We make automation equipment and sell it through dealers, who build small handling and assembly cells for workshops.
They ask for a floor-mounted, seven-axis collaborative robot arm that works beside people without a fence.

1. Payload is 10 kg. Reach is 1300 mm from the base axis to the wrist's pitch axis.
2. The last three axes must bear load moments of 28, 28 and 12 Nm.
3. At full stretch the tool must reach 2.5 m/s. Repeatability is ±0.05 mm.
4. The arm weighs at most 45 kg, so that two people can set it up.
5. It must notice contact anywhere on its moving links. No single fault may disable the monitoring of force or speed. At the joints, gaps between moving links stay under 4 mm.
6. Without power it must hold twice its worst static load, and the tool may drop by 5 mm at most.
7. Our controller supplies 48 V DC, 1105 W rated and 30 A at most, and 24 V DC for auxiliaries. Its cable has a latching plug of 61 x 60 mm and leaves the base toward the rear. No other cable may run outside the arm.
8. The base must turn through at least 300°.
9. Our pedestals have four M10 threads on a 270 mm circle, 45° from the cable's direction.
10. The tool face is ISO 9409-1-50-4-M6. Beside it, and turning with it, we need a male four-pin M8 port that gives 24 V and 0.5 A.
11. The wrist needs a female D-coded M12 Ethernet port, hand-guiding buttons on both sides, and three M3 threads for a camera: two 25 mm apart, the third 40 mm from the line between them.
12. Dealers must be able to change a joint's drive on site, without machining anything.
13. We expect to sell 300 a year.

# The design

**What the stretched arm asks**

I start with the reach. The shoulder axis stands 95 mm in front of the base axis, the upper arm is 600 mm long, and the forearm runs 598 mm along an axis that is offset by 95 mm at the elbow. From elbow to wrist pitch that is √(598² + 95²) = 605 mm, so the reach is 95 + 600 + 605 = 1300 mm. The two long links are nearly equal, so the folded wrist comes back close to the shoulder: with the elbow bent 150° from full stretch, about 2 × 603 × sin 15° = 312 mm.

The tool face lies another 170.5 mm out. The payload alone therefore loads the shoulder, J2, with 10 × 9.81 × 1.376 = 135 Nm. With the links I estimate 253 Nm there, 104 Nm at J3 and 109 Nm at J4. The allowed 28 Nm at J6 lets the load's centre lie 285 mm from that axis, in front of the tool face; this adds 98.1 × (0.285 − 0.1705) = 11 Nm to each. At J5 and J6 the allowed 28 Nm governs, about 31 Nm with the wrist's own weight. J7 needs 12 Nm.

**Where the axes and seams lie**

Each pitch joint could sit in a fork, with a bearing on both sides. The fork would have to reach round gear, motor, brake and drive board, which together are about 160 mm long at the shoulder. I use a single crossed roller bearing instead. The one at J1 takes 41 kN × 126 mm / 2 = 2580 Nm of tilt, and J2's peak torque of 600 Nm, with some 50 kg at the 95 mm offset, makes about 650 Nm.

Links stacked side by side would be simpler to cast, but each would stand a barrel's depth beside the last, and the arm would sweep a wider space. At shoulder and elbow I let each link curve from its barrel back to the centre plane, so the twist axes J1, J3 and J5 lie in the planes of the pitch joints' seams. Only the wrist's seam lies to one side, by 54 mm.

**One cartridge, four sizes**

Every joint is a cartridge: frameless motor, strain wave gear, output bearing, torque sensor, brake, two encoders and drive board. A dealer then changes a unit that was built on a bench; only that of J7 is closed in place. Belts from motors in the base would lighten the arm, but they would have to pass six moving joints.

| Joints | Motor | Ratio | Rated / peak | Worst static need | Brake × ratio |
|---|---|---|---|---|---|
| J1, J2 | 3 Nm | 160 | 310 / 600 Nm | 264 Nm | 640 Nm |
| J3, J4 | 1.6 Nm | 120 | 135 / 300 Nm | 120 Nm | 288 Nm |
| J5, J6 | 0.5 Nm | 100 | 36 / 90 Nm | 31 Nm | 70 Nm |
| J7 | 0.25 Nm | 100 | 16 / 40 Nm | 12 Nm | 30 Nm |

At 75% gear efficiency the first motor gives 3 × 160 × 0.75 = 360 Nm, above the joint's rated 310. The next size down, rated at 135 Nm, would fail at J2 by half. J1 turns at 120°/s, which moves the tool face at 2.09 × 1.471 = 3.1 m/s; its motor then runs at 3200 rpm.

**Feeling a touch**

Motor current would be the cheapest sensor, but gear friction hides the touch. If a quarter of J2's 253 Nm is uncertain, that is about 50 N at 1.3 m. So each joint gets a steel torque sensor with a hub, four spokes and a rim. The flexspline drives the hub. The rim is bolted together with the bearing's outer ring to the neighbouring link, so tilting loads pass the spokes by.

Each sensor has two strain gauge bridges. The drive's processor reads one bridge and the motor encoder. A separate monitor, with its own 3.3 V supply and clock, reads the other bridge and the output encoder, and it alone enables the motor bridge. An overwound cable may short or tear, so the monitors of J1 to J6 also watch the range, and at the end of it shut off the motor bridge and, by a switch of their own, the brake's coil. J1, J3 and J5 keep to 310°. That leaves 50° between their ends, where 350° would leave only 10°: their output encoders read a single turn, and could take a joint that has run on past one end for one at the other. The 20-bit output encoder resolves 2π / 2²⁰ × 1471 mm = 0.009 mm at the tool, so encoder steps won't decide the repeatability.

**Shells for 300 arms a year**

The links are hollow, curved and closed nearly all round. A cutter can't reach inside them from the solid, and a die's steel core couldn't be drawn out. I choose sand castings with sand cores, nominal walls of 4 to 5 mm, and 2 mm of stock on the machined faces. In aluminium A356 links and base would weigh 14.0 kg and the whole arm 48.7 kg, 3.7 kg too much. So I cast them in magnesium AZ91E, at 1.81 against 2.70 g/cm³, which takes off 4.6 kg. Magnesium bends 72 / 45 = 1.6 times as far, but under the same load it bends alike at every return. A conversion coating, under the paint and on the machined faces, slows its corrosion. Beside steel that isn't enough: thread locker seals the tapped holes, except the covers', whose screws are zinc plated. The foot's screws still need aluminium washers, 17 mm wide to fit their counterbores; these aren't in the model yet. In shoulder, lower arm, upper arm and forearm the web that carries the pitch joint runs on as two gussets into the side walls, so its load doesn't end at a sharp corner.

At the twist joints the next link slides over a turned mount ring. Radial screws close the joint, and radial dowels carry torque and bending without play. At J1 six 8 mm dowels share 600 Nm at 82 mm radius: 1.2 kN each. J2's 650 Nm of tilt loads them too, so the worst one bears about 3 kN, or 100 MPa across the section that its pulling thread leaves. On the skirt's magnesium that is 3000 / (8 × 6) = 63 MPa, which the proof load must include. Their holes are reamed through skirt and ring together, so those two stay a pair. A silicone band hides them.

Shoulder, elbow and wrist open behind their pitch motors. Their covers are injection moulded in PC-ABS, which forms screw wells and feet in one piece; a thermoformed sheet would have neither. Cartridge housings, board carriers and front plates are turned from 6061. Rotor shafts, torque sensors and clamp rings are turned from 42CrMo4, and the shafts' seal lands are hardened. The tool flange is 7075, nickel plated against wear from tool changes. Flat plates, gaskets and foam seam wipers are laser cut, which needs no tools at this volume.

**Thirty amperes through turning joints**

Slip rings for 30 A at every joint would be bulky, and no axis turns endlessly. So power, bus and Ethernet cables run through the hollow shafts of J1 to J6 and simply twist. Rubber grips and clamps hold both ends of each twisting length, so the plugs on the drive boards feel none of it. The Ethernet cable also has in-line couplers; in upper arm, elbow and forearm they hang in its free length and pass the twist on. The sensor's lead lies in a coil of 16 turns round the trunks. J7's tube has a bore of only 7 mm, too narrow for that coil; there a small capsule slip ring carries the sensor's and the tool's leads.

The rated 1105 W is 23 A at 48 V, within the 30 A plugs. A 10 A fuse in the elbow protects the thinner cores to the wrist.

**Building and opening it**

The J1 cartridge goes into the base, its mount ring follows, and the shoulder is lowered over both. The lower arm takes the J2 cartridge on the bench; it is then pushed into the shoulder and screwed through the cover's opening. The rest repeats outward, with the cables threaded at each step and gripped at mid range. J7 goes in from the front, and its sensor closes it. For service the bands stretch off and the dowels are drawn by their threads.

**Check against the brief**

1. Payload and reach: reach met, 1300 mm. Drives and bearings carry 10 kg; the castings still need a fatigue sum and a proof load.
2. Wrist moments: met by the drives, rated at 36, 36 and 16 Nm.
3. Speed: met by J1's rating, 3.1 m/s. Repeatability: to be tested, with the magnesium links.
4. Mass: not shown yet. I estimate 48.7 − 4.6 = 44.1 kg with the cable's plugs. The shoulder holds 14.2 kg of that, as it carries two large motors. The plugs' 0.5 kg isn't the arm's, so 1.4 kg is left for wires, grease and paint. Those have still to be added up, and the first arm weighed.
5. Contact and single faults: both channels are there; whether one fault can disable both has to be analysed, and sensitivity and safety are to be tested before the arm works without a fence. Gaps: met, 1 mm.
6. Holding: met, at least 2.2 times the static load even without the help of gear friction. Drop: about 2 mm estimated; the whole fall, until the brakes have stopped the arm, has to be worked out and tested.
7. Supply: the conductors as far as J4, 4 mm² a pole, suit 30 A; the rated draw is to be tested. At that limit J1 or J2 alone gives peak torque only up to about 70% of its speed. The cable's exit and the hidden harness are met. The socket's middle lies 33 mm above the pedestal: at 30 mm the plug, 60 mm high, would touch the pedestal's top, and now it clears it by 3 mm.
8. Base rotation: met, 310°.
9. Pedestal: met, four 11 mm holes on 270 mm, 45° from the cable.
10. Tool face: met, though the counterbores of the flange's eight screws nick its 63 mm pilot by 0.5 mm; seven eighths of its rim still centre the tool. The M8 port gives 0.6 A.
11. Ethernet port, buttons and camera threads: met, with a female D-coded M12, two buttons a side, and two M3 inserts 25 mm apart with the third 40 mm from their line.
12. Drive change: no machining, but to be tried by a dealer. The 30 A plugs are soldered on after threading, so a large joint may need a soldering iron.
13. Volume: the processes suit 300 a year.

Two more points remain. The joints have no mechanical stops, so only the controller and the monitors keep the cables from being overwound. How far a joint runs on after its monitor has shut it off has to be worked out from inertia and brake torque, then tested; if the cables can't take it, J1 to J6 need stops. And a mount ring can't be replaced without its link, so spares must come in pairs.

design.py (build123d, millimetres) builds the pieces and their assembly, and ends with product, the parts list, where each made piece names the folder of its shop programs. Its other words: bodies: what moves as one, the first standing still; joins: how the copies of a body hold; joints: a tree, each at 0 in the pose drawn; couples: gears, screws, belts and cables; cables: drawn only; order: each copy with the way it comes from, and how far; show: about six seconds of the product at work; stands: false if it is held, hung or bolted down; mounted: what a wall, door or bench holds; yearly: how many are made in a year; spec: the ratings, loads, sizes and flows of such a product; drives: what moves each axis; tools: tool points with their payload. Part 1 of 4:

FILE: design.py
"""Seven-axis collaborative arm: 10 kg payload, 1300 mm reach."""

import functools
import math
from collections import defaultdict
from types import SimpleNamespace

from build123d import *


# ---------------------------------------------------------------- axes

SHOULDER_HEIGHT, SHOULDER_OFFSET = 371, 95
UPPER_ARM_LENGTH = 600
ELBOW_OFFSET, FOREARM_LENGTH = 95, 598
WRIST_SIDE = 54  # the J6 seam lies this far beside the forearm's axis
FLANGE_REACH = 170.5
PAYLOAD = 10

# Angles from the home pose: upper arm upright, forearm level.
POSE = {1: -2, 2: -27, 3: 11, 4: 7.5, 5: -5, 6: 89.5, 7: -170}
# J1, J3 and J5 leave 50 degrees between their ends, so that a single-turn encoder can tell one end from the other.
LIMITS = {1: (-155, 155), 2: (-75, 140), 3: (-155, 155), 4: (-156, 69), 5: (-155, 155), 6: (-120, 120), 7: (-175, 175)}
AXES = {1: (0, 0, 1), 2: (0, 1, 0), 3: (0, 0, 1), 4: (0, 1, 0), 5: (1, 0, 0), 6: (0, 1, 0), 7: (1, 0, 0)}
STEPS = {1: (0, 0, 0), 2: (SHOULDER_OFFSET, 0, SHOULDER_HEIGHT), 3: (0, 0, 0), 4: (0, 0, UPPER_ARM_LENGTH),
         5: (0, 0, ELBOW_OFFSET), 6: (FOREARM_LENGTH, 0, 0), 7: (0, 0, 0)}

# ---------------------------------------------------------------- shop sizes

GAP = 1  # between two links
STOCK = 2  # on cast faces that are machined
LEAD_IN = 0.5
PLAY = 0.04  # on the diameter of a pilot
FINE_PLAY = 0.01  # on the diameter of a pilot that centres a reducer's part
LINK_PLAY = 0.12  # on the diameter of a pilot in a link's milled bore
BOND = 0.06  # on the diameter of a bonded seat
GRIP = 0.01  # on the diameter of a ball bearing's pressed ring
PILOT = 2  # length of a pilot
DOWEL_SLOT = 0.4  # how much longer than wide the slot for a dowel is, beside a close pilot
PITCH = {2: 0.4, 2.5: 0.45, 3: 0.5, 4: 0.7, 5: 0.8, 6: 1, 8: 1.25, 10: 1.5}
TAP_DRILL = {2: 1.6, 2.5: 2.05, 3: 2.5, 4: 3.3, 5: 4.2, 6: 5, 8: 6.8, 10: 8.5}
CLEARANCE = {2: 2.4, 2.5: 2.9, 3: 3.4, 4: 4.5, 5: 5.5, 6: 6.6, 8: 9, 10: 11}
HEAD = {2: 3.8, 2.5: 4.5, 3: 5.5, 4: 7, 5: 8.5, 6: 10, 8: 13, 10: 16}
COUNTERBORE = {2: 4.4, 2.5: 5, 3: 6, 4: 8, 5: 10, 6: 11}
SUNK_HEAD = 2.24  # ISO 10642, times the thread
SCREW_LENGTHS = (4, 5, 6, 8, 10, 12, 16, 20, 25, 30, 35, 40, 45, 50, 55, 60)

# ---------------------------------------------------------------- joint cartridges
# z runs from the output face back toward the motor. Sizes are diameters unless they say otherwise.

def mated(name, sold_as, length, width, height, flat=False, pin_d=0, pins=()):
    """A keyed socket with its plug in it. The lead leaves a flat one along x, and the others along z. pins: its large holes in the board."""
    return SimpleNamespace(name=name, sold_as=sold_as, length=length, width=width, height=height, flat=flat, pin_d=pin_d, pins=pins)


LARGE_LEG_PITCH = 6.6  # of the large motor plug's pins, and of the bridge's legs behind them
LARGE_POWER = mated("Power plug 30 A", "XT60PW right-angle socket with its plug, 30 A, 60 A peak", 27, 15.6, 8.4, flat=True,
                    pin_d=2.7, pins=[(-11.6, y) for y in (-3.6, 3.6)])
SMALL_POWER = mated("Power plug 13 A", "Nano-Fit 2 x 2 right-angle socket with its latched plug, two contacts of 6.5 A a pole", 18.5, 6.1, 8.9, flat=True,
                    pin_d=1.7, pins=[(0.8, y) for y in (-1.25, 1.25)])
LARGE_MOTOR = mated("Motor plug 30 A", "MR60 three-pole upright socket with its plug, 30 A, 60 A peak", 21, 9, 24,
                    pin_d=2.8, pins=[(k * LARGE_LEG_PITCH, 0) for k in (-1, 0, 1)])
SMALL_MOTOR = mated("Motor plug 8 A", "Nano-Fit 1 x 3 upright socket with its latched plug, 8 A", 8.6, 6.5, 15.5)
LARGE_BUS = mated("Bus plug 3 A", "JST XA socket with its latched plug, 8 pins, 3 A a contact, two for the brake line", 22.5, 6.4, 9.8)
SMALL_BUS = mated("Bus plug 2 A", "Pico-Clasp socket with its latched plug, 10 pins, 1 A a contact, two for the supply and three for the brake line", 13, 3.2, 6.3)
SENSOR_PLUG = mated("Sensor plug", "JST SH socket with its plug, 5 pins, 1 A", 7, 2.9, 6.3)
# The three plugs of four pins are of three series, so that no lead fits another's socket
SIGNAL_PLUG = mated("Signal plug", "JST SH socket with its plug, 4 pins, 1 A", 6, 2.9, 6.3)
OUTPUT_PLUG = mated("Output encoder plug", "JST SUR socket with its plug, 4 pins, 0.5 A", 5.4, 2.2, 3.9)
AUX_PLUG = mated("Aux plug", "Pico-Clasp socket with its plug, 4 pins, 1 A", 6, 3.2, 6.3)
BRAKE_PLUG = mated("Brake plug", "JST SH socket with its plug, 2 pins, 1 A", 4, 2.9, 6.3)
PORT_PLUG = mated("Port plug", "JST SH right-angle socket with its plug, 4 pins, 1 A", 6.3, 6, 3, flat=True)
TOOL_PLUG = mated("Tool plug", "JST SH right-angle socket with its plug, 6 pins, 1 A a contact, two each for supply and return", 6.3, 8, 3, flat=True)

BOARD_THICKNESS, BOARD_LIFT = 1.6, 16
POST_ANGLES, BRAKE_ANGLES, BRAKE_PLUG_ANGLE = (0, 120, 240), (90, 210, 330), 143
MOTOR_HEAD_ANGLE, OUTPUT_HEAD_ANGLE, LEAD_ANGLE, HEAD_SPREAD, SET_SCREW_ANGLE = 45, 285, 180, 15, 30


def seated(plug, x, y, turn=0, under=False):
    return SimpleNamespace(plug=plug, x=x, y=y, turn=turn, under=under)


def on_rim(plug, r, angle, under=False):
    return seated(plug, r * math.cos(math.radians(angle)), r * math.sin(math.radians(angle)), angle + 90, under)


def sockets(power, power_at, bus, bus_at, bus_turn, motor, motor_r, signal_r, head_to_plug, sensor_at, aux_at):
    """A drive board's plugs. The trunks come from the joint's tube and go on into the link; the underside serves the cartridge."""
    return {"power tube": seated(power, *power_at), "power link": seated(power, power_at[0], -power_at[1]),
            "bus link": seated(bus, *bus_at, bus_turn), "bus tube": seated(bus, bus_at[0], -bus_at[1], bus_turn + 180),
            "sensor tube": on_rim(SENSOR_PLUG, *sensor_at), "aux": on_rim(AUX_PLUG, *aux_at),
            "motor": on_rim(motor, motor_r, LEAD_ANGLE, True), "brake": on_rim(BRAKE_PLUG, signal_r, BRAKE_PLUG_ANGLE, True),
            "motor encoder": on_rim(SIGNAL_PLUG, signal_r, MOTOR_HEAD_ANGLE + head_to_plug, True),
            "output encoder": on_rim(OUTPUT_PLUG, signal_r, OUTPUT_HEAD_ANGLE + head_to_plug, True)}


# bore: the oval hole for the cable grip. leg, web_r and corner: the carrier's. way: the motor plug's slot, and its corners' radius. cheek: the saddle's.
# loop: the far corner of the power cable's loop. arch: how far a lead rises from its plug, to clear the capacitors.
LARGE_BOARD = SimpleNamespace(name="Drive board 84", d=84, bore=26, circle=74, screw=3, leg=10, web_r=28, corner=5, way=(23, 11, 2.5), cheek=3, loop=(50, -26), arch=9,
                              sockets=sockets(LARGE_POWER, (13.5, 23.5), LARGE_BUS, (-7.5, 26), 90, LARGE_MOTOR, 36.5, 36.5, 44, (36.8, 213), (35, 15)))
SMALL_BOARD = SimpleNamespace(name="Drive board 46", d=46, bore=12, circle=38, screw=2.5, leg=6, web_r=14, corner=3, way=(10, 7, 2), cheek=1.6, loop=(28, -18), arch=5.1,
                              sockets=sockets(SMALL_POWER, (5.5, 11.5), SMALL_BUS, (0, 18.2), 0, SMALL_MOTOR, 19, 18.5, 53, (18.8, 219), (18.8, 143)))
ENCODER_WIDTH, ENCODER_GAP, WASHER_ROOM, DIAPHRAGM = 2.5, 0.5, 1, 0.5
TUBE_BEARING_WIDTH, CARRIER_PILOT, BOARD_THREAD, HEAD_THREAD, HEAD_SEAT = 4, 1, 8.5, 6, 3
SET_SCREW, SET_SCREW_LENGTH, TUBE_FLAT = 2, 5, 0.3
PAD_SHEET, PAD_BORE, PAD_SPREAD = 3.5, 38, 28  # the thermal pad under a large board's bridge, squeezed to 3
SPOKES, CUP_WALL, MESH_GAP, RELIEF = 4, 0.8, 0.3, 0.6
BUSH_WALL, SEAL_GRIP, RING_SQUEEZE, GROOVE_SPREAD = 0.4, 0.15, 0.22, 1.27  # an O-ring's squeeze and its groove's width are shares of its cord
DISC_GAP, HUB_PLAY = 0.1, 0.03  # the released brake disc's gap on each side; its hub's and the encoder rings' fits
OVAL, GRIP_FLANGE, GRIP_BARB = 1 / 13, 2, 1.2  # the rubber cable grip in each drive board
PINCH, SLIT, CLIP_PINCH = 0.12, 0.4, 0.15  # what a rubber seat lacks of its cable, and its slit's width, as shares of the cable; what the bush's clip lacks
SADDLE_PLAY, SADDLE_RISE = 0.3, 4  # beside the motor plug's saddle, and how far its cheeks reach up the plug
SLIP_RING_D, SLIP_RING_LENGTH, SLIP_SHAFT_D, SLIP_SHAFT_LENGTH = 7.9, 16, 4, 5
PORT_ANGLE = 170  # of the M8 port, from the pin hole
FLANGE_ANGLES = [(PORT_ANGLE + side * a) % 360 for a in (33, 73, 113, 153) for side in (1, -1)]  # its screws leave room for the port


def spaced(count, first=0.0):
    return [first + 360 * k / count for k in range(count)]


def polar(r, angle, z=0.0):
    return Vector(r * math.cos(math.radians(angle)), r * math.sin(math.radians(angle)), z)


def ring_of(circle, angles, z=0.0):
    return [polar(circle / 2, a, z) for a in angles]


def cartridge(**given):
    """A joint size, with the stations that follow from its parts' lengths."""
    j = SimpleNamespace(**given)
    j.boss_z = j.sensor_t - j.boss_pilot
    j.floor_z = j.boss_z + j.boss_t
    j.roller_z = (j.inner_z + j.outer_z) / 2
    j.race_z = j.boss_z + j.cup_length
    j.plate_z = j.race_z + j.spline_w
    j.flange_z = j.plate_z + j.plate_t
    j.mount_z = j.flange_z + j.flange_t
    j.cup_end_z = j.plate_z - PILOT - 0.5
    j.cam_z = j.race_z - j.seal_w - 6.5
    j.shaft_z = j.cam_z + j.seal_w + 1
    j.front_bearing_z = j.plate_z - PILOT + j.seal_w + 1.5
    j.plate_end_z = j.front_bearing_z + j.ball_w
    j.stack_z = j.plate_end_z + 1 + j.winding
    j.rear_bearing_z = j.stack_z + j.stack + j.winding + 1
    j.back_z = j.rear_bearing_z + j.ball_w + WASHER_ROOM + 2
    j.hub_z = j.back_z + 1.2
    j.disc_z = (j.back_z + 2.5, j.back_z + 5.5)
    j.brake_end_z = j.back_z + j.brake_w
    j.motor_ring_z = j.brake_end_z + ENCODER_GAP
    j.shaft_end_z = j.motor_ring_z + ENCODER_WIDTH
    j.output_ring_z = j.shaft_end_z + ENCODER_GAP
    j.tube_bearing_z = j.output_ring_z + ENCODER_WIDTH + 3
    j.set_screw_z = j.tube_bearing_z - 1.9
    j.tube_z, j.tube_end_z = 1.5, j.tube_bearing_z + TUBE_BEARING_WIDTH
    j.board_z = j.brake_end_z + BOARD_LIFT
    j.motor_plug = j.board.sockets["motor"].plug
    j.saddle_w = j.motor_plug.length - 0.6 + 2 * (j.board.cheek + SADDLE_PLAY)
    j.lip_d = j.split_d - 5
    j.hub_r, j.rim_r = j.boss_d / 2 + 3, j.lip_d / 2 - 2
    j.gauge_r = j.hub_r + j.window_r + 0.5  # near the hub: the middle of a spoke doesn't bend
    j.gauge_w = round((j.rim_r - j.hub_r) / 3)
    j.head_r = j.encoder_d / 2 + 6
    j.neck_d = j.ball_d - 3
    j.carrier_d = j.brake_d - 2
    j.head_ring_d = j.spline_circle + COUNTERBORE[j.mount_screw]
    j.dowel_angle = (j.out_angles[0] + j.out_angles[1]) / 2
    j.boss_angles = spaced(j.boss_count, 180 / j.boss_count)
    j.tie_angles = spaced(j.spline_count)[::4]
    j.mount_angles = [a for a in spaced(j.spline_count) if a not in j.tie_angles]
    j.clock_angle = (j.mount_angles[0] + j.mount_angles[1]) / 2
    return j


# A joint's rated torque stays under motor_nm x ratio x 0.75, and its peak under 2.5 times that.
# Driven backward at 0.75, brake and gear hold three times what the arm and its payload ask.
# The reducers' lengths, pilots and bolt circles are those of the CSG-2A component sets.
# An output bearing takes a tilting moment of cross_kn x pitch_d / 2: 2580, 1600, 520 and 300 Nm.
SIZE_40 = cartridge(
    size=40, ratio=160, watts=750, motor_nm=3, rated=310, peak=600, speed=120, brake_nm=4, from_front=False,
    sensor_t=12, spoke_w=12, window_r=5, cross_d=156, split_d=134, cross_bore=110, pitch_d=126, roller=7, inner_z=15, outer_z=29, cross_kn=41,
    out_circle=146, out_angles=spaced(12, 15), screw=5, mount_screw=6, dowel=5, dowel_lengths=(24, 16), web=11, mount_web=8,
    spline_d=135, spline_w=17, spline_circle=120, spline_count=16, cup_d=103, cup_length=34, cord=1,
    boss_d=64, boss_bore=32, boss_pilot=2, boss_t=4, boss_circle=50, boss_screw=10, boss_length=20, boss_count=8, clamp_t=6, clamp_r=1,
    tube_d=28, tube_bore=25, tube_seal_d=35, shaft_bore=30, seat_d=38, grip=0.05, flat=1.5, journal_d=40, rotor_seat_d=44,
    ball_name="6808", ball_d=52, ball_w=7, seal_d=47, seal_w=4, plate_t=5, flange_t=9, flange_d=135, housing_d=104,
    stator_d=94, stator_bore=60, stack=26, winding=6, lead_r=36.5, lead_d=5, notch_r=31.5, tube_bearing=("6706", 30, 37),
    brake_d=98, brake_w=20, brake_circle=80, brake_screw=4, encoder_d=54, head_screw=2.5, board=LARGE_BOARD,
    grams=dict(spline=740, cup=180, cam=780, inner=910, outer=750, stator=950, rotor=250, brake=640, disc=35, hub=55))
SIZE_32 = cartridge(
    size=32, ratio=120, watts=400, motor_nm=1.6, rated=135, peak=300, speed=150, brake_nm=2.4, from_front=False,
    sensor_t=10, spoke_w=9, window_r=5, cross_d=130, split_d=111, cross_bore=90, pitch_d=103, roller=6, inner_z=13, outer_z=24.5, cross_kn=31,
    out_circle=121, out_angles=spaced(12, 15), screw=4, mount_screw=5, dowel=4, dowel_lengths=(20, 12), web=10, mount_web=7,
    spline_d=110, spline_w=14, spline_circle=100, spline_count=16, cup_d=82, cup_length=28, cord=1,
    boss_d=52, boss_bore=26, boss_pilot=1, boss_t=3.2, boss_circle=40, boss_screw=8, boss_length=16, boss_count=8, clamp_t=4, clamp_r=1,
    tube_d=22, tube_bore=20, tube_seal_d=28, shaft_bore=24, seat_d=29, grip=0.04, flat=1, journal_d=30, rotor_seat_d=34,
    ball_name="6806", ball_d=42, ball_w=7, seal_d=37, seal_w=4, plate_t=4, flange_t=7, flange_d=110, housing_d=86,
    stator_d=76, stator_bore=48, stack=20, winding=5, lead_r=30, lead_d=4.5, notch_r=30, tube_bearing=("6705", 25, 32),
    brake_d=84, brake_w=18, brake_circle=64, brake_screw=4, encoder_d=44, head_screw=2.5, board=LARGE_BOARD,
    grams=dict(spline=410, cup=100, cam=380, inner=500, outer=480, stator=490, rotor=140, brake=420, disc=30, hub=35))
SIZE_20 = cartridge(
    size=20, ratio=100, watts=150, motor_nm=0.5, rated=36, peak=90, speed=200, brake_nm=0.7, from_front=False,
    sensor_t=7, spoke_w=6, window_r=3, cross_d=88, split_d=72, cross_bore=54, pitch_d=65.5, roller=5, inner_z=10, outer_z=19, cross_kn=16,
    out_circle=80, out_angles=spaced(8, 22.5), screw=3, mount_screw=3, dowel=3, dowel_lengths=(16, 10), web=7, mount_web=7,
    spline_d=70, spline_w=7.5, spline_circle=62, spline_count=12, cup_d=51.5, cup_length=21.5, cord=0.8,
    boss_d=32, boss_bore=16, boss_pilot=1, boss_t=3, boss_circle=24, boss_screw=5, boss_length=12, boss_count=8, clamp_t=3, clamp_r=0.8,
    tube_d=14, tube_bore=12, tube_seal_d=20, shaft_bore=16, seat_d=19, grip=0.03, flat=0.6, journal_d=20, rotor_seat_d=22.5,
    ball_name="6704", ball_d=27, ball_w=4, seal_d=26, seal_w=3, plate_t=3.5, flange_t=6, flange_d=70, housing_d=55,
    stator_d=50, stator_bore=31, stack=14, winding=4, lead_r=19, lead_d=3, notch_r=17, tube_bearing=("6703", 17, 23),
    brake_d=52, brake_w=14, brake_circle=40, brake_screw=3, encoder_d=26, head_screw=2, board=SMALL_BOARD,
    grams=dict(spline=120, cup=50, cam=110, inner=190, outer=210, stator=140, rotor=35, brake=130, disc=6, hub=12))
SIZE_17 = cartridge(
    size=17, ratio=100, watts=100, motor_nm=0.25, rated=16, peak=40, speed=250, brake_nm=0.3, from_front=True,
    sensor_t=6, spoke_w=4, window_r=2.5, cross_d=76, split_d=62, cross_bore=48, pitch_d=66.5, roller=3.5, inner_z=15.5, outer_z=24, cross_kn=9,
    out_circle=68, out_angles=sorted(360 - a for a in FLANGE_ANGLES),
    screw=3, mount_screw=3, dowel=3, dowel_lengths=(16, 10), web=7, mount_web=7,
    spline_d=60, spline_w=6.5, spline_circle=54, spline_count=12, cup_d=44, cup_length=20, cord=0.6,
    boss_d=27, boss_bore=10, boss_pilot=1, boss_t=3, boss_circle=19, boss_screw=5, boss_length=14, boss_count=6, clamp_t=6, clamp_r=0.8,
    tube_d=9, tube_bore=7, tube_seal_d=13, shaft_bore=11, seat_d=14, grip=0.03, flat=0.6, journal_d=15, rotor_seat_d=17,
    ball_name="6702", ball_d=21, ball_w=4, seal_d=21, seal_w=3, plate_t=3, flange_t=6, flange_d=62, housing_d=47,
    stator_d=42, stator_bore=26, stack=12, winding=3.5, lead_r=15.7, lead_d=2.5, notch_r=15, tube_bearing=("6701", 12, 18),
    brake_d=45, brake_w=13, brake_circle=34, brake_screw=3, encoder_d=22, head_screw=2, board=SMALL_BOARD,
    grams=dict(spline=62, cup=31, cam=62, inner=125, outer=165, stator=85, rotor=25, brake=90, disc=4, hub=8))
JOINT = {1: SIZE_40, 2: SIZE_40, 3: SIZE_32, 4: SIZE_32, 5: SIZE_20, 6: SIZE_20, 7: SIZE_17}

# Twist joints, measured along the axis from the floor, the shoulder and the elbow: the cartridge's output face,
# the seam, the band's far edge, and the mount ring's rim, radial screws and dowels, which the band hides.
# The dowels carry torque and bending without play: their holes are drilled and reamed through skirt and ring at once, with the ring
# screwed home, and the two stay a numbered pair. One dowel stands out of step, so that the link goes on one way only.
TWIST = {
    1: SimpleNamespace(d=181, face=65, seam=146, band=163, rim=(140, 166), ring_d=164, rim_bore=138, screws=155, count=12, screw=5, length=12,
                       dowel=8, dowel_angles=(0, 60, 120, 180, 240, 330)),
    3: SimpleNamespace(d=155, face=200, seam=227, band=266, rim=(233, 269), ring_d=140, rim_bore=112, screws=245, count=12, screw=5, length=12,
                       dowel=8, dowel_angles=(0, 60, 120, 180, 240, 330)),
    5: SimpleNamespace(d=117, face=205, seam=225, band=265, rim=(232, 256.5), ring_d=104, rim_bore=74, screws=239, count=8, screw=4, length=10,
                       dowel=6, dowel_angles=(0, 90, 180, 315))}
PULL_DOWEL_LENGTH, DOWEL_VENT = 16, 3
BAND_WALL, BAND_STRETCH, BAND_PLAY, SCREW_SINK = 2, 0.6, 0.4, 0.4
BEAD_HEIGHT, BEAD_WIDTH, GROOVE_DEPTH, GROOVE_WIDTH = 0.7, 1.5, 0.8, 2.5  # each band clips into a groove
SEAM_FOAM = 1.5  # squeezed to the gap between two links
LIGHT_WALL, LIGHT_AT, LIGHT_END = 3, {1: 137, 5: 199}, {1: 145.5, 5: 207}
LED_THICKNESS, LED_WIDTH = 1.2, 5
LEAD_HOLE, SLEEVE_LENGTH = 3, 6  # where the wires of lights and switches pass a casting
FACE_DEPTH = {2: 49, 4: 57, 6: 28}  # output faces of the pitch joints, behind their seams
ELBOW_CLOCK = 32  # turns the J4 cartridge so that a driver reaches its screws past the cover's rim
WRIST_CLOCK = -23  # turns the J6 cartridge so that its power plug faces that of J7
ROLL_FACE = 139  # output face of J7, from J6
WRIST_END = 130

# The harness: where each cable lies in the tubes, and the cables through each joint size.
# The sensor's lead is coiled round the trunks, close to the tube's wall. The trunks lie at core_r inside it, and at lane_r in the board's grip.
# The tube of J7 is too narrow for a coil: its two leads turn with it, and end on a slip ring.
LANES = {"power": 315, "ethernet": 45, "bus": 135, "sensor": 225}
SIZE_40.wires = SIZE_32.wires = {"power": 6, "sensor": 1.4, "bus": 4, "ethernet": 3.3}
SIZE_20.wires = {"power": 3.3, "sensor": 1.4, "bus": 3, "ethernet": 3.3}
SIZE_17.wires = {"sensor": 1.4, "bus": 2}
for size, core_r, lane_r in ((SIZE_40, 5.5, 5.5), (SIZE_32, 4.6, 5.5), (SIZE_20, 2.4, 3), (SIZE_17, 1, 1)):
    size.core_r, size.lane_r, size.lanes, size.clipped = core_r, lane_r, LANES, {"sensor": size.tube_bore / 2 - BUSH_WALL - 1.1}
    size.coil_r = 0.96 * (size.tube_bore - size.wires["sensor"]) / 2
SIZE_17.lanes = {"sensor": LANES["sensor"], "bus": LANES["sensor"] - 180}
SIZE_17.clipped["bus"], SLIP_RING_Z = 1.7, SIZE_17.tube_end_z + 0.5
BEND, SENSOR_TAIL = 3.15, 6.5  # a cable's bend radius, in diameters; how far the sensor's lead runs in front of its face
COIL_TURNS, COIL_EASE, COIL_END = 16, 8, 14  # the radius with which the lead enters and leaves its coil; how far short of the tube's end that stops
THIN_LEAD, SPARE_TURNS, SPARE_PITCH = 1.1, 2, 1.2  # the leads of brake and encoders, and the turns of their service loops


def trunk_clamp(n, screw, length, circle, angles, width, **eyes):
    """A plate on two posts, behind joint n, that anchors the trunks which go on to twist in the next joint. eyes: where each passes it."""
    j, onward = JOINT[n], JOINT[n + 1].wires
    return SimpleNamespace(screw=screw, length=length, posts=ring_of(circle, angles), width=width, z=j.mount_z + j.mount_web + length,
                           eyes={kind: (onward[kind], Vector(spot)) for kind, spot in eyes.items()})


CLAMP = {3: trunk_clamp(3, 4, 110, 100, (90, 270), 10, bus=(-7.5, 26), power=(47, -23.5)),
         4: trunk_clamp(4, 4, 50, 100, (11.25, -11.25), 8, bus=(72, 4), power=(84, -23.5)),
         5: trunk_clamp(5, 3, 80, 66, (105, 285), 8, bus=(0, 18.2), power=(26, -11.5))}
CLAMP_SHEET, POST_STUD, GROMMET_WALL, GROMMET_LIP = 2, 6, 2, 1.5

# ---------------------------------------------------------------- links
# Each link has its origin in the middle of its round seam, z along the pitch axis into the barrel and x along the neck.
# Its skin is an oval that swings from the seam round to the neck's end. The rows steer it as a control polygon does:
# the oval's tip inside the bend (x, y, z), its tip outside the bend (x, y, z), its half width, and its lean about z.

SHOULDER = SimpleNamespace(
    seam_d=169, lean=62, wall=4.5, neck=(SHOULDER_OFFSET, 0), neck_d=TWIST[1].d,
    flow=SHOULDER_HEIGHT - TWIST[1].band, end=SHOULDER_HEIGHT - TWIST[1].seam - GAP / 2, lift=(2, 31), run=(176, 185), rows=[
        (47, 72, 4, -51, -75, 71, 86, 55), (65, 65, 5, -46, -53, 114, 88, 50), (83, 61, 1, -22, -16, 145, 83, 43),
        (100, 62, -10, 20, 20, 149, 76, 37), (111, 68, -32, 71, 53, 135, 77, 33), (122, 78, -58, 121, 75, 117, 83, 25),
        (147, 88, -78, 157, 87, 95, 86, 11)])
LOWER_ARM = SimpleNamespace(
    seam_d=SHOULDER.seam_d, lean=0, wall=4.5, neck=(0, 0), neck_d=TWIST[3].d,
    flow=TWIST[3].seam, end=TWIST[3].seam - GAP / 2, lift=(2, 33), run=(193, 203), rows=[
        (86, 0, 4, -91, 0, 78, 89, 0), (87, 0, 5, -72, 0, 124, 86, 0), (90, 0, 6, -28, 0, 150, 84, 0),
        (96, 0, 4, 23, 0, 146, 78, 0), (107, 0, -13, 76, 0, 124, 75, 0), (128, 0, -39, 127, 0, 106, 75, 0),
        (159, 0, -62, 170, 0, 88, 77, 0)])
UPPER_ARM = SimpleNamespace(
    seam_d=148, lean=0, wall=4.5, neck=(0, 0), neck_d=TWIST[3].d,
    flow=UPPER_ARM_LENGTH - TWIST[3].band, end=UPPER_ARM_LENGTH - TWIST[3].seam - GAP / 2, lift=(2, 21), run=(291, 302), rows=[
        (75, 0, 4, -78, 0, 56, 76, 0), (77, 0, 6, -58, 0, 95, 75, 0), (84, 0, 9, -20, 0, 121, 72, 0),
        (103, 0, 8, 30, 0, 117, 68, 0), (129, 0, -5, 90, 0, 105, 62, 0), (163, 0, -29, 153, 0, 96, 64, 0),
        (207, 0, -51, 213, 0, 86, 68, 0), (251, 0, -68, 263, 0, 78, 75, 0)])
ELBOW = SimpleNamespace(
    seam_d=UPPER_ARM.seam_d, lean=37, wall=4, neck=(ELBOW_OFFSET, 0), neck_d=TWIST[5].d,
    flow=LIGHT_AT[5], end=TWIST[5].seam - GAP / 2, lift=(2, 31), run=(182, 177), rows=[
        (63, 41, 4, -66, -43, 62, 76, 33), (67, 41, 5, -52, -28, 93, 74, 31), (74, 46, 2, -17, -7, 118, 71, 27),
        (84, 56, -11, 25, 23, 120, 67, 24), (97, 72, -28, 70, 53, 109, 65, 21), (122, 85, -42, 113, 73, 91, 62, 15),
        (154, 91, -54, 148, 86, 69, 61, 7)])
FOREARM = SimpleNamespace(
    seam_d=106, lean=0, wall=4, neck=(0, -WRIST_SIDE), neck_d=TWIST[5].d,
    flow=FOREARM_LENGTH - TWIST[5].band, end=FOREARM_LENGTH - TWIST[5].seam - GAP / 2, lift=(7, 26), run=(296, 309), rows=[
        (61, 0, 10, -52, 0, 51, 51, 0), (74, 0, 9, -30, 0, 75, 48, 0), (92, 0, 4, 11, 0, 84, 40, 0),
        (115, 0, -13, 65, 0, 74, 36, 0), (148, 0, -37, 126, 0, 54, 38, 0), (183, 0, -66, 185, 0, 34, 50, 0),
        (220, 0, -93, 236, 0, 18, 58, 0), (259, 0, -110, 277, 0, 4, 58, 0)])
WRIST = SimpleNamespace(
    seam_d=FOREARM.seam_d, lean=0, wall=4, neck=(0, WRIST_SIDE), neck_d=90,
    flow=WRIST_END, end=WRIST_END, lift=(2, 12), run=(116, 116), rows=[
        (55, 0, 4, -64, 0, 50, 60, 0), (59, 0, 5, -55, 0, 90, 62, 0), (64, 0, 5, -29, 0, 114, 60, 0),
        (70, 0, 5, 2, 0, 117, 57, 0), (79, 0, 6, 38, 0, 114, 53, 0), (94, 0, 7, 76, 0, 107, 47, 0)])

# The web that carries a pitch joint runs on into the neck as two gussets, which thin out and fade into the side walls
# The oval mouth between them: its direction, its half length and its half width.
SHOULDER.mouth, LOWER_ARM.mouth, UPPER_ARM.mouth, FOREARM.mouth = (32, 80, 88), (0, 90, 76), (0, 80, 62), (0, 50, 38)
GUSSET_TIP = 5

# Covers: where the slanted seam crosses the pitch axis, its tilt, the way it rises, and the angles of its screws.
SHOULDER.cover = SimpleNamespace(height=91, tilt=23.5, toward=38, screws=(0, 50, 125, 180, 235, 310))
ELBOW.cover = SimpleNamespace(height=82, tilt=25, toward=37, screws=(0, 60, 140, 220, 300))
WRIST.cover = SimpleNamespace(height=79, tilt=21, toward=0, screws=(40, 125, 235, 320))
COVER_WALL, COVER_LAND, COVER_SCREW, COVER_FLOOR, SCREW_INSET, WELL_D = 2.5, 0.7, 3, 2.5, 7.5, 6.6
GASKET, GASKET_SHEET, COVER_FOOT = 0.8, 1, 5.2  # a cover stands on a foot at each screw, which sets the gasket's squeeze
RIM_WIDTH, RIM_DEPTH, LUG_D, LUG_DEPTH, LUG_THREAD = 5, 6, 9, 13, 7
ACCESSORY_POINTS, ACCESSORY_Z = ((-18, 0), (22, 12.5), (22, -12.5)), 112
ETHERNET_SEAT, ETHERNET_WAY, ETHERNET_HOLE = (-43, 0, 94), (-1, 0, 1), 12.2

# Teaching buttons: place along the wrist, length, and the pocket's floor and the cap's crown from the J7 axis.
BUTTON_TILT, BUTTON_WIDTH, SWITCH_HEIGHT, BUTTON_PLAY = 20, 13, 3, 0.3
LONG_BUTTON = SimpleNamespace(name="Long button", x=100, length=46, floor=37.5, crown=47.5)
SHORT_BUTTON = SimpleNamespace(name="Short button", x=83, length=25, floor=43, crown=49.5)

# ---------------------------------------------------------------- base and tool flange

FOOT_D, FOOT_RIM, BASE_WALL = 296, 16, 5
FLARE_TOE, FLARE_KNEE, FLARE_WAIST = (132, 20), (112, 41), (99.5, 80)  # radius, height
FOOT_CIRCLE, FOOT_HOLE, FOOT_COUNTERBORE, FOOT_SEAT = 270, 11, 17.5, 11
JACK_ANGLES, JACK_HOLE, JACK_SPOT, JACK_SEAT = (0, 60, 120, 148, 212, 240, 300), 8, 22, 15
FLOOR_BORE, FLOOR_TOP, PLATE_D, PLATE_T, PLATE_RECESS, PLATE_CIRCLE, PLATE_ANGLES = 172, 14, 196, 2, 5, 184, spaced(6, 30)
SOCKET_X, SOCKET_Z, SOCKET_PAD, SOCKET_WALL, SOCKET_WAY = -106, 33, 100, 8, 32  # the plug clears the pedestal by 3
# The rubber grip in the socket's cable way, and each cable's diameter and seat in it
SOCKET_GRIP, SOCKET_SEATS = 6, {"power": (6, (-5, -4)), "bus": (4, (5, 7)), "ethernet": (3.3, (-5, 7)), "lead": (2.1, (5, -6))}
SOCKET_SCREWS = [(y, z) for y in (-39, 39) for z in (-12, 18)]
SOCKET_DEPTH, PLUG_LENGTH, PLUG_WIDTH, PLUG_HEIGHT, CABLE_D, CABLE_FREE = 24, 145, 61, 60, 17.2, 98
LATCH_Z, LATCH_LENGTH = 47, 32
INSERT_WIDTH, INSERT_HEIGHT, INSERT_LENGTH = 48, 44, 12

# The tool face is ISO 9409-1-50-4-M6. z runs from the J7 output face toward the tool.
TOOL_Z = FLANGE_REACH - ROLL_FACE
COLLAR_Z, COLLAR_END, FLANGE_BODY_D = WRIST_END + GAP - ROLL_FACE, 2, 77
TOOL_PILOT_D, TOOL_RECESS_D, TOOL_PILOT = 63, 31.5, 6.5
TOOL_CIRCLE, TOOL_SCREW, TOOL_THREAD, TOOL_PIN, TOOL_PIN_DEPTH = 50, 6, 8, 6, 6.2
PORT_Z = TOOL_Z - 15.5
TOOL_ROOM_D, TOOL_ROOM_Z, TOOL_POST, TOOL_POST_CIRCLE, TOOL_POST_ANGLES = 54, 17.5, 5, 40, spaced(3, 90)
TOOL_PLUG_ANGLE, TOOL_LOOP_D, TOOL_LOOP_Z, TOOL_LOOP = 60, 49, 7.4, range(60, 301, 30)  # the service loop of its lead, and its corners from the plug
TOOL_BOARD = SimpleNamespace(name="Tool board", d=48, bore=0, circle=TOOL_POST_CIRCLE, screw=2.5, leg=0,
                             sockets={"bus": on_rim(TOOL_PLUG, 17, TOOL_PLUG_ANGLE), "port": on_rim(PORT_PLUG, 15, -PORT_ANGLE, True)})
TOOL_BOARD.sockets["port"].turn = -PORT_ANGLE


# ================================================================ helpers

ON_FLOOR = (Align.CENTER, Align.CENTER, Align.MIN)
UP, DOWN, FLIP = (0, 0, 1), (0, 0, -1), Rot(180, 0, 0)


def profile(*corners):
    """Half section for a revolve about z, through corners (diameter, z) or (diameter, z, chamfer)."""
    spots, points = [Vector(c[0] / 2, 0, c[1]) for c in corners], []
    for k, corner in enumerate(corners):
        sides = [(spots[n % len(spots)] - spots[k]).normalized() for n in (k - 1, k + 1)]
        points += [spots[k] + side * corner[2] for side in sides] if len(corner) > 2 else [spots[k]]
    return Face(Wire.make_polygon(points))


def round_bar(d, z0, z1, at=(0, 0)):
    return Solid.make_cylinder(d / 2, abs(z1 - z0), Plane((*tuple(at)[:2], min(z0, z1))))


def sleeve(bore, d, z0, z1):
    return Solid.revolve(profile((bore, z0), (d, z0), (d, z1), (bore, z1)), 360, Axis.Z)


def holes(d, spots, z0, z1):
    return [round_bar(d, z0, z1, spot) for spot in spots]


def drill_depth(d, thread):
    return thread + 3 * PITCH[d]


def blind_thread(d, thread):
    """A tapped hole down from z = 0, with its tap drill and the drill's point."""
    core, deep = TAP_DRILL[d], drill_depth(d, thread)
    section = profile((0, 0), (d, 0), (d, -thread), (core, -thread), (core, -deep), (0, -deep - 0.3 * core))
    return Solid.revolve(section, 360, Axis.Z)


def sector(r0, r1, middle, half):
    """A piece of a ring in the XY plane."""
    outer, inner = ([polar(r, middle + side * half) for side in (-1, 0, 1)] for r in (r1, r0))
    return Face(Wire([Edge.make_three_point_arc(*outer), Edge.make_line(outer[2], inner[2]),
                      Edge.make_three_point_arc(*inner[::-1]), Edge.make_line(inner[0], outer[0])]))


def flatted_bore(j, z0, z1, play=0.0):
    """The room for the rotor shaft's end, with its flat toward +y."""
    return round_bar(j.seat_d + play, z0, z1) - shaft_flat(j, z0 - 1, z1 + 1, 0.03)


def shaft_flat(j, z0, z1, play=0.0):
    return Solid.make_box(j.seat_d, 3, z1 - z0, Plane((-j.seat_d / 2, j.seat_d / 2 - j.flat + play, z0)))


def pill(length, width):
    """A slot along y."""
    with BuildSketch(mode=Mode.PRIVATE) as shape:
        SlotOverall(length, width, rotation=90)
    return shape.face()


def screw_length(d, grip):
    return min(n for n in SCREW_LENGTHS if n >= grip + 1.4 * d)


def frame(origin, z_dir, x_dir):
    return Plane(origin, x_dir=x_dir, z_dir=z_dir).location


# ---------------------------------------------------------------- skins

def steered(rows, t):
    """The cubic B-spline that the rows steer, at t from 0 to 1."""
    spans = len(rows) - 3
    knots = [0] * 3 + [k / spans for k in range(spans + 1)] + [1] * 3
    first = min(int(t * spans), spans - 1)
    near = [list(row) for row in rows[first:first + 4]]
    for level in (1, 2, 3):
        for k in range(3, level - 1, -1):
            share = (t - knots[first + k]) / (knots[first + k + 4 - level] - knots[first + k])
            near[k] = [a + share * (b - a) for a, b in zip(near[k - 1], near[k])]
    return near[3]


def seam_row(link, inside_z, outside_z):
    tip = polar(link.seam_d / 2, link.lean)
    return (tip.X, tip.Y, inside_z, -tip.X, -tip.Y, outside_z, link.seam_d / 2, link.lean)


def neck_row(link, inside_x, outside_x):
    (y, z), r = link.neck, link.neck_d / 2
    return (inside_x, y, z - r, outside_x, y, z + r, r, 0)


def oval(row, count=36):
    inside, outside = Vector(row[:3]), Vector(row[3:6])
    middle, across = (inside + outside) / 2, polar(row[6], row[7] + 90)
    return [middle + (inside - middle) * math.cos(math.tau * k / count) + across * math.sin(math.tau * k / count) for k in range(count)]


def skin(link, wall=0.0, past=STOCK, stations=40):
    """The link's outer body, or the body that lies a wall's thickness inside it. Both ends run on by past."""
    rows = [seam_row(link, 0, 0), seam_row(link, *link.lift), *link.rows, neck_row(link, *link.run), neck_row(link, link.flow, link.flow)]
    straight = link.end + past - link.flow
    count = math.ceil(straight / 8)
    run_out = [link.flow + straight * (k + 1) / count for k in range(count)]
    rings = [oval(row) for row in (seam_row(link, -past, -past), *(steered(rows, k / stations) for k in range(stations + 1)),
                                   *(neck_row(link, x, x) for x in run_out))]
    grid = []
    for n, ring in enumerate(rings):
        before, after = rings[max(n - 1, 0)], rings[min(n + 1, len(rings) - 1)]
        inward = [(after[k] - before[k]).cross(ring[(k + 1) % len(ring)] - ring[k - 1]).normalized() for k in range(len(ring))]
        points = [point + way * wall for point, way in zip(ring, inward)]
        grid.append(points + points[:1])
    side = Face.make_surface_from_array_of_points(grid, tol=0.01, min_deg=3)
    ends = [Face(Wire([edge])) for edge in side.edges() if (edge @ 0 - edge @ 1).length < 1e-6]
    return Solid(Shell([side, *ends]))


def cover_plane(link):
    c = link.cover
    normal = polar(-math.sin(math.radians(c.tilt)), c.toward, math.cos(math.radians(c.tilt)))
    return Plane((0, 0, c.height), x_dir=polar(math.cos(math.radians(c.tilt)), c.toward, math.sin(math.radians(c.tilt))), z_dir=normal)


def cover_outline(link, inset, angles=spaced(36)):
    """Points that lie so far inside the cover's seam, in the seam's plane, at angles about its middle."""
    if not hasattr(link, "seam_line"):
        plane = cover_plane(link)
        face = plane.to_local_coords(skin(link).split(plane, Keep.TOP)).faces().filter_by(GeomType.PLANE)[0]
        link.seam_line = face.center(), face.outer_wire().positions([k / 720 for k in range(720)])
    middle, line = link.seam_line
    found = []
    for angle in angles:
        k = max(range(len(line)), key=lambda n: (line[n] - middle).normalized().dot(polar(1, angle)))
        inward = Vector(0, 0, 1).cross(line[(k + 1) % len(line)] - line[k - 1]).normalized()
        spot = line[k] + inward * math.copysign(inset, inward.dot(middle - line[k]))
        found.append(Vector(round(spot.X, 2), round(spot.Y, 2)))
    return found


def cover_face(link, inset):
    return Face(Wire([Edge.make_spline(cover_outline(link, inset), periodic=True)]))


def cover_screws(link):
    return cover_outline(link, SCREW_INSET, link.cover.screws)


# Where each cartridge lies in the link that its output is bolted to, and in the link that carries its motor.
OUTPUT_FRAME = {
    1: Pos(0, 0, TWIST[1].face),
    2: frame((0, 0, FACE_DEPTH[2]), (0, 0, -1), (1, 0, 0)),
    3: frame((TWIST[3].face, 0, 0), (1, 0, 0), (0, 1, 0)),
    4: frame((0, 0, FACE_DEPTH[4]), (0, 0, -1), (1, 0, 0)),
    5: frame((TWIST[5].face, *ELBOW.neck), (1, 0, 0), (0, 1, 0)),
    6: frame((0, 0, FACE_DEPTH[6]), (0, 0, -1), (1, 0, 0)),
    7: frame((0, 0, 0), (0, 0, -1), (1, 0, 0))}
MOTOR_FRAME = {
    1: frame((SHOULDER_HEIGHT - TWIST[1].face, *SHOULDER.neck), (-1, 0, 0), (0, 0, 1)),
    2: frame((0, 0, -FACE_DEPTH[2]), (0, 0, 1), polar(1, SHOULDER.cover.toward)),
    3: frame((UPPER_ARM_LENGTH - TWIST[3].face, 0, 0), (-1, 0, 0), (0, 0, 1)),
    4: frame((0, 0, -FACE_DEPTH[4]), (0, 0, 1), polar(1, ELBOW.cover.toward + ELBOW_CLOCK)),
    5: frame((FOREARM_LENGTH - TWIST[5].face, *FOREARM.neck), (-1, 0, 0), (0, 0, 1)),
    6: frame((0, 0, -FACE_DEPTH[6]), (0, 0, 1), polar(1, WRIST_CLOCK)),
    7: frame((ROLL_FACE, *WRIST.neck), (-1, 0, 0), (0, 0, 1)) * Rot(0, 0, -SET_SCREW_ANGLE)}  # its set screw faces the cover


# ================================================================ links
# A pad is metal that the core leaves standing; a seat is what the machines take away.

def web(place, bore, d, z0, z1, mouth=None):
    """A flat ring in a cartridge's frame; with a mouth, it has gussets toward the neck."""
    if not mouth:
        return place * sleeve(bore, d, z0, z1)
    toward, length, width = mouth
    middle, far = (z0 + z1) / 2, d + 2 * length
    with BuildPart(mode=Mode.PRIVATE) as pad:
        add(place * Solid.revolve(profile((bore, z0), (d, z0), (far, middle - GUSSET_TIP / 2), (far, middle + GUSSET_TIP / 2), (d, z1), (bore, z1)), 360, Axis.Z))
        with BuildSketch(Plane.XY.offset((place * Pos(0, 0, middle)).position.Z)), PolarLocations(far / 2 + 1, 1, toward):
            Ellipse(length, width)
        extrude(amount=z1 - z0, both=True, mode=Mode.SUBTRACT)
    return pad.part


def output_pad(n, d, mouth=None):
    """The ring that a cartridge's output is bolted to"""
    j = JOINT[n]
    return web(OUTPUT_FRAME[n], j.split_d - 2 * STOCK, d, -j.web, STOCK, mouth)


def output_seat(n):
    j = JOINT[n]
    seat = profile((0, STOCK + 1), (j.cross_d + 1, STOCK + 1), (j.cross_d + 1, 0), (j.split_d, 0, LEAD_IN), (j.split_d, -j.web - 1), (0, -j.web - 1))
    cuts = [Solid.revolve(seat, 360, Axis.Z), *holes(j.screw, ring_of(j.out_circle, j.out_angles), -j.web - 1, 1),
            *holes(j.dowel, ring_of(j.out_circle, [j.dowel_angle]), -j.web - 1, 1)]
    return [OUTPUT_FRAME[n] * cut for cut in cuts]

def motor_pad(n, d, mouth=None):
    """The web that a cartridge's housing is bolted to"""
    j = JOINT[n]
    back = j.mount_z + j.mount_web + (0 if j.from_front else STOCK)
    return web(MOTOR_FRAME[n], j.housing_d - 2 * STOCK, d, j.mount_z - STOCK, back, mouth)


def clock_spot(j, z=0.0):
    """Where the dowel stands that clocks a housing, and so both encoders' heads, to its link."""
    return polar(j.spline_circle / 2, j.clock_angle, z)


def post_threads(n, z0, z1):
    """For the posts of a trunk clamp, where the joint has one."""
    return holes(CLAMP[n].screw, CLAMP[n].posts, z0, z1) if n in CLAMP else []


def motor_seat(n):
    j = JOINT[n]
    front, back, spots = j.mount_z - STOCK - 1, j.mount_z + j.mount_web, ring_of(j.spline_circle, j.mount_angles)
    rear = [] if j.from_front else [(j.housing_d, back), (j.head_ring_d, back)]
    seat = profile((0, front), (j.flange_d + 1, front), (j.flange_d + 1, j.mount_z), (j.housing_d, j.mount_z, LEAD_IN), *rear,
                   (j.head_ring_d if rear else j.housing_d, back + STOCK + 1), (0, back + STOCK + 1))
    cuts = [Solid.revolve(seat, 360, Axis.Z), *holes(j.mount_screw if j.from_front else CLEARANCE[j.mount_screw], spots, front, back + 1),
            round_bar(j.dowel, front, back + 1, clock_spot(j)), *post_threads(n, front, back + 1)]
    return [MOTOR_FRAME[n] * cut for cut in cuts]


def radial_frames(n, dowels=False):
    """The heads of a twist joint's radial screws or dowels, with z pointing outward, in the cartridge's frame."""
    t = TWIST[n]
    r = t.d / 2 - BAND_WALL - SCREW_SINK
    return [frame(polar(r, a, t.screws - t.face), polar(1, a), (0, 0, 1)) for a in (t.dowel_angles if dowels else spaced(t.count, 180 / t.count))]


def radial_dowel_holes(n):
    """Blind, so that each dowel has a stop; a vent runs on through the ring."""
    d, floor = TWIST[n].dowel, -PULL_DOWEL_LENGTH
    section = profile((0, 1), (d, 1), (d, floor), (DOWEL_VENT, floor - 0.3 * (d - DOWEL_VENT)), (DOWEL_VENT, floor - 5), (0, floor - 5))
    return [place * Solid.revolve(section, 360, Axis.Z) for place in radial_frames(n, dowels=True)]


def skirt_pad(n):
    t = TWIST[n]
    return MOTOR_FRAME[n] * sleeve(t.ring_d - 2 * STOCK, t.d - 3, t.seam - t.face - 30, max(t.rim[1], t.band) - t.face + 5)


def band_groove(d, top):
    """The corners of the groove that takes a band's bead."""
    return [(d, top), (d - 2 * GROOVE_DEPTH, top), (d - 2 * GROOVE_DEPTH, top - GROOVE_WIDTH), (d, top - GROOVE_WIDTH)]


def skirt_seat(n):
    """The skirt that slides over the mount ring and carries the band, with its countersunk and reamed holes"""
    t = TWIST[n]
    end, stop, edge, thin = t.seam + GAP / 2 - t.face, t.rim[1] - t.face, t.band - t.face, t.d - 2 * BAND_WALL
    seat = profile((0, end - 5), (t.d + 4, end - 5), (t.d + 4, edge), *band_groove(thin, edge)[1:], (thin, end),
                   (t.ring_d, end, LEAD_IN), (t.ring_d, stop), (0, stop))
    head, hole = SUNK_HEAD * t.screw, CLEARANCE[t.screw]
    sunk = Solid.revolve(profile((0, 1), (head + 2, 1), (hole, (hole - head) / 2), (hole, -t.length), (0, -t.length)), 360, Axis.Z)
    return [MOTOR_FRAME[n] * cut for cut in (Solid.revolve(seat, 360, Axis.Z), *(place * sunk for place in radial_frames(n)), *radial_dowel_holes(n))]


def light_pad(n):
    t = TWIST[n]
    return OUTPUT_FRAME[n] * sleeve(t.d - 2 * LIGHT_WALL - 8, t.d - 3, LIGHT_AT[n] - t.face - 5, t.seam - t.face + 30)


def light_lead(n):
    """The slanted hole for the status light's lead, with z outward, in the cartridge's frame."""
    return frame(polar(TWIST[n].d / 2 - LIGHT_WALL, 180, LIGHT_END[n] - 3.5 - TWIST[n].face), (-1, 0, 1), (0, 1, 0))


def light_seat(n):
    """The spigot for the dark ring, and at J5 for the grey collar too"""
    t = TWIST[n]
    end, root, thin = t.seam - GAP / 2 - t.face, LIGHT_AT[n] - t.face, t.d - 2 * LIGHT_WALL
    groove = band_groove(thin, LIGHT_END[n] + GROOVE_WIDTH - t.face)[::-1] if LIGHT_END[n] < t.seam - GAP else []
    seat = profile((0, end + 5), (t.d + 4, end + 5), (t.d + 4, root), (thin, root), *groove, (thin, end), (0, end))
    lead = light_lead(n) * round_bar(LEAD_HOLE, -12, 2)
    return [OUTPUT_FRAME[n] * cut for cut in (Solid.revolve(seat, 360, Axis.Z), lead)]


def seam_face(link):
    return round_bar(link.seam_d + 4, -STOCK - 1, GAP / 2)


def end_face(link):
    return Solid.make_cylinder(link.neck_d / 2 + 2, STOCK + 1, Plane((link.end, *link.neck), z_dir=(1, 0, 0)))


def cover_threads(link):
    return [cover_plane(link).location * Pos(spot) * blind_thread(COVER_SCREW, LUG_THREAD) for spot in cover_screws(link)]


def cover_opening(link, top):
    """The way in under the cover, without the lugs that stand into it at the screws."""
    way = Pos(0, 0, -RIM_DEPTH - 2) * Solid.extrude(cover_face(link, RIM_WIDTH), (0, 0, RIM_DEPTH + 2 + top))
    return cover_plane(link).location * way


def core_of(link, pads, past=12):
    """The room inside a link's casting; it runs out through each opening."""
    room = skin(link, link.wall, past)
    if hasattr(link, "cover"):
        plane = cover_plane(link)
        room = room.split(plane.offset(-RIM_DEPTH), Keep.BOTTOM) + cover_opening(link, past)
        pads = [*pads, *(plane.location * lug for lug in holes(LUG_D, cover_screws(link), -LUG_DEPTH, past + 1)),
                *(plane.location * root for root in holes(LUG_D - 2, cover_outline(link, SCREW_INSET - 3, link.cover.screws), -LUG_DEPTH + 1, past + 1))]
    for pad in pads:
        room -= pad
    return room


def button_frames(button):
    """The floors of a button's two pockets in the wrist, with z outward and x along the wrist."""
    ways = [Vector(0, side * math.cos(math.radians(BUTTON_TILT)), math.sin(math.radians(BUTTON_TILT))) for side in (1, -1)]
    return [frame(Vector(button.x, *WRIST.neck) + way * button.floor, way, (1, 0, 0)) for way in ways]


BUTTON_LEAD, BUTTON_LEAD_DEPTH = frame((-3.5, 6.5, 0), (0.8, 0, 1), (0, 1, 0)), 11  # the slanted hole for a switch's lead


def button_pads():
    return [place * Pos(0, 0, -3.5) * Solid.extrude(pill(b.length + 6, BUTTON_WIDTH + 6), (0, 0, 16))
            for b in (LONG_BUTTON, SHORT_BUTTON) for place in button_frames(b)]


def button_pockets():
    return [place * cut for b in (LONG_BUTTON, SHORT_BUTTON) for place in button_frames(b)
            for cut in (Solid.extrude(pill(b.length, BUTTON_WIDTH), (0, 0, 16)), BUTTON_LEAD * round_bar(LEAD_HOLE, -BUTTON_LEAD_DEPTH, 2))]


def pads_of(link):
    barrel = link.seam_d + 8
    if link is SHOULDER:
        return [skirt_pad(1), motor_pad(2, barrel, link.mouth)]
    if link is LOWER_ARM:
        return [output_pad(2, barrel, link.mouth), output_pad(3, link.neck_d + 8)]
    if link is UPPER_ARM:
        return [skirt_pad(3), output_pad(4, barrel, link.mouth)]
    if link is ELBOW:
        return [motor_pad(4, barrel), output_pad(5, link.neck_d + 8), light_pad(5)]
    if link is FOREARM:
        return [skirt_pad(5), output_pad(6, barrel, link.mouth)]
    return [motor_pad(6, barrel + 12), motor_pad(7, link.neck_d + 12), *button_pads()]


@functools.cache
def make_shoulder():
    with BuildPart() as part:
        add(skin(SHOULDER))
        split(bisect_by=cover_plane(SHOULDER), keep=Keep.BOTTOM)
        add(core_of(SHOULDER, pads_of(SHOULDER)), mode=Mode.SUBTRACT)
        add(seam_face(SHOULDER), mode=Mode.SUBTRACT)
        add(motor_seat(2), mode=Mode.SUBTRACT)
        add(skirt_seat(1), mode=Mode.SUBTRACT)
        add(cover_threads(SHOULDER), mode=Mode.SUBTRACT)
    return part.part


@functools.cache
def make_lower_arm():
    with BuildPart() as part:
        add(skin(LOWER_ARM))
        add(core_of(LOWER_ARM, pads_of(LOWER_ARM)), mode=Mode.SUBTRACT)
        add([seam_face(LOWER_ARM), end_face(LOWER_ARM)], mode=Mode.SUBTRACT)
        add(output_seat(2), mode=Mode.SUBTRACT)
        add(output_seat(3), mode=Mode.SUBTRACT)
    return part.part


@functools.cache
def make_upper_arm():
    with BuildPart() as part:
        add(skin(UPPER_ARM))
        add(core_of(UPPER_ARM, pads_of(UPPER_ARM)), mode=Mode.SUBTRACT)
        add(seam_face(UPPER_ARM), mode=Mode.SUBTRACT)
        add(skirt_seat(3), mode=Mode.SUBTRACT)
        add(output_seat(4), mode=Mode.SUBTRACT)
    return part.part


@functools.cache
def make_elbow():
    with BuildPart() as part:
        add(skin(ELBOW))
        split(bisect_by=cover_plane(ELBOW), keep=Keep.BOTTOM)
        add(core_of(ELBOW, pads_of(ELBOW)), mode=Mode.SUBTRACT)
        add(seam_face(ELBOW), mode=Mode.SUBTRACT)
        add(motor_seat(4), mode=Mode.SUBTRACT)
        add(light_seat(5), mode=Mode.SUBTRACT)
        add(output_seat(5), mode=Mode.SUBTRACT)
        add(cover_threads(ELBOW), mode=Mode.SUBTRACT)
    return part.part


@functools.cache
def make_forearm():
    with BuildPart() as part:
        add(skin(FOREARM))
        add(core_of(FOREARM, pads_of(FOREARM)), mode=Mode.SUBTRACT)
        add(seam_face(FOREARM), mode=Mode.SUBTRACT)
        add(skirt_seat(5), mode=Mode.SUBTRACT)
        add(output_seat(6), mode=Mode.SUBTRACT)
    return part.part


@functools.cache
def make_wrist():
    with BuildPart() as part:
        add(skin(WRIST))
        split(bisect_by=cover_plane(WRIST), keep=Keep.BOTTOM)
        add(core_of(WRIST, pads_of(WRIST)), mode=Mode.SUBTRACT)
        add([seam_face(WRIST), end_face(WRIST)], mode=Mode.SUBTRACT)
        add(motor_seat(6), mode=Mode.SUBTRACT)
        add(motor_seat(7), mode=Mode.SUBTRACT)
        add(button_pockets(), mode=Mode.SUBTRACT)
        add(cover_threads(WRIST), mode=Mode.SUBTRACT)
    return part.part


# ---------------------------------------------------------------- base

SOCKET_FRAME = frame((SOCKET_X, 0, SOCKET_Z), (-1, 0, 0), (0, 1, 0)) * Rot(0, 0, 180)
LIGHT_WAY = (-81, 0)  # the status light's lead passes the web here
BASE_TOP = TWIST[1].seam - GAP / 2 + STOCK


def base_body():
    """The outside of the base as cast: foot, flare and neck, and the pad for the socket.
    The neck steps in to the spigot's machining stock, so that its end freezes before the wall that feeds it."""
    neck = TWIST[1].d / 2
    spigot = neck - LIGHT_WALL + STOCK
    with BuildPart(mode=Mode.PRIVATE) as part:
        with BuildSketch(Plane.XZ):
            with BuildLine():
                Polyline((neck, LIGHT_AT[1]), (spigot + 0.2, LIGHT_AT[1] + 1), (spigot, BASE_TOP), (0, BASE_TOP), (0, -STOCK), (FOOT_D / 2, -STOCK),
                         (FOOT_D / 2 - 0.4, FOOT_RIM - 1))
                Polyline((FOOT_D / 2 - 0.4, FOOT_RIM - 1), (FOOT_D / 2 - 2, FOOT_RIM + 0.5), FLARE_TOE)
                flare = ThreePointArc((neck, LIGHT_AT[1]), FLARE_WAIST, FLARE_KNEE)
                TangentArc(FLARE_KNEE, FLARE_TOE, tangent=flare % 1)
            make_face()
        revolve(axis=Axis.Z)
        with BuildSketch(Plane.XY.offset(-STOCK)):
            with Locations((SOCKET_X - STOCK - 40, 0)):
                Rectangle(80, SOCKET_PAD + 2)
        extrude(amount=70, taper=-1.5, mode=Mode.SUBTRACT)
        with BuildSketch(Plane.XY.offset(-STOCK)):
            with Locations((SOCKET_X - STOCK + 15, 0)):
                Rectangle(32, SOCKET_PAD)
        extrude(amount=2 * SOCKET_Z + STOCK - 2, taper=1)
    return part.part


def base_core(past=12):
    """The room inside the base"""
    wall = [(r - BASE_WALL - 0.5, z) for r, z in (FLARE_KNEE, FLARE_WAIST)]
    neck = TWIST[1].d / 2 - BASE_WALL
    with BuildPart(mode=Mode.PRIVATE) as part:
        with BuildSketch(Plane.XZ):
            with BuildLine():
                Polyline((neck, LIGHT_AT[1]), (neck, BASE_TOP + past), (0, BASE_TOP + past), (0, -past), (FLOOR_BORE / 2, -past),
                         (FLOOR_BORE / 2, FLOOR_TOP), (FLARE_TOE[0] - 13, FLOOR_TOP), (FLARE_TOE[0] - 14, FLOOR_TOP + 6), wall[0])
                ThreePointArc(*wall, (neck, LIGHT_AT[1]))
            make_face()
        revolve(axis=Axis.Z)
        with Locations((SOCKET_X + SOCKET_WALL - 20, 0, FLOOR_TOP - 1)):
            Box(40, SOCKET_PAD + 12, TWIST[1].face - FLOOR_TOP - 3, align=ON_FLOOR, mode=Mode.SUBTRACT)
        add([output_pad(1, FOOT_D), light_pad(1)], mode=Mode.SUBTRACT)
    return part.part


@functools.cache
def make_base():
    with BuildPart() as part:
        add(base_body())
        add(base_core(), mode=Mode.SUBTRACT)
        split(bisect_by=Plane.XY, keep=Keep.TOP)
        add(light_seat(1), mode=Mode.SUBTRACT)
        add(output_seat(1), mode=Mode.SUBTRACT)
        add(round_bar(4, TWIST[1].face - 15, TWIST[1].face + 5, LIGHT_WAY), mode=Mode.SUBTRACT)
        # Floor screws, and the spot-faced holes between them
        with Locations((0, 0, FOOT_SEAT + 15)), PolarLocations(FOOT_CIRCLE / 2, 4, 45):
            CounterBoreHole(FOOT_HOLE / 2, FOOT_COUNTERBORE / 2, 15, 30)
        with Locations(*ring_of(FOOT_CIRCLE, JACK_ANGLES, JACK_SEAT + 15)):
            CounterBoreHole(JACK_HOLE / 2, JACK_SPOT / 2, 15, 32)
        # Recess and threads for the base plate
        Cylinder(PLATE_D / 2 + 0.5, PLATE_RECESS, align=ON_FLOOR, mode=Mode.SUBTRACT)
        add(holes(4, ring_of(PLATE_CIRCLE, PLATE_ANGLES), 0, FLOOR_TOP + 1), mode=Mode.SUBTRACT)
        # Face, cable way and threads for the socket
        with Locations((SOCKET_X - 10, 0, -1)):
            Box(20, SOCKET_PAD + 1, 2 * SOCKET_Z + 12, align=ON_FLOOR, mode=Mode.SUBTRACT)
        cuts = [round_bar(SOCKET_WAY, -SOCKET_WALL - 1, 1), *holes(4, SOCKET_SCREWS, -SOCKET_WALL - 5, 1)]
        add([SOCKET_FRAME * cut for cut in cuts], mode=Mode.SUBTRACT)
    return part.part
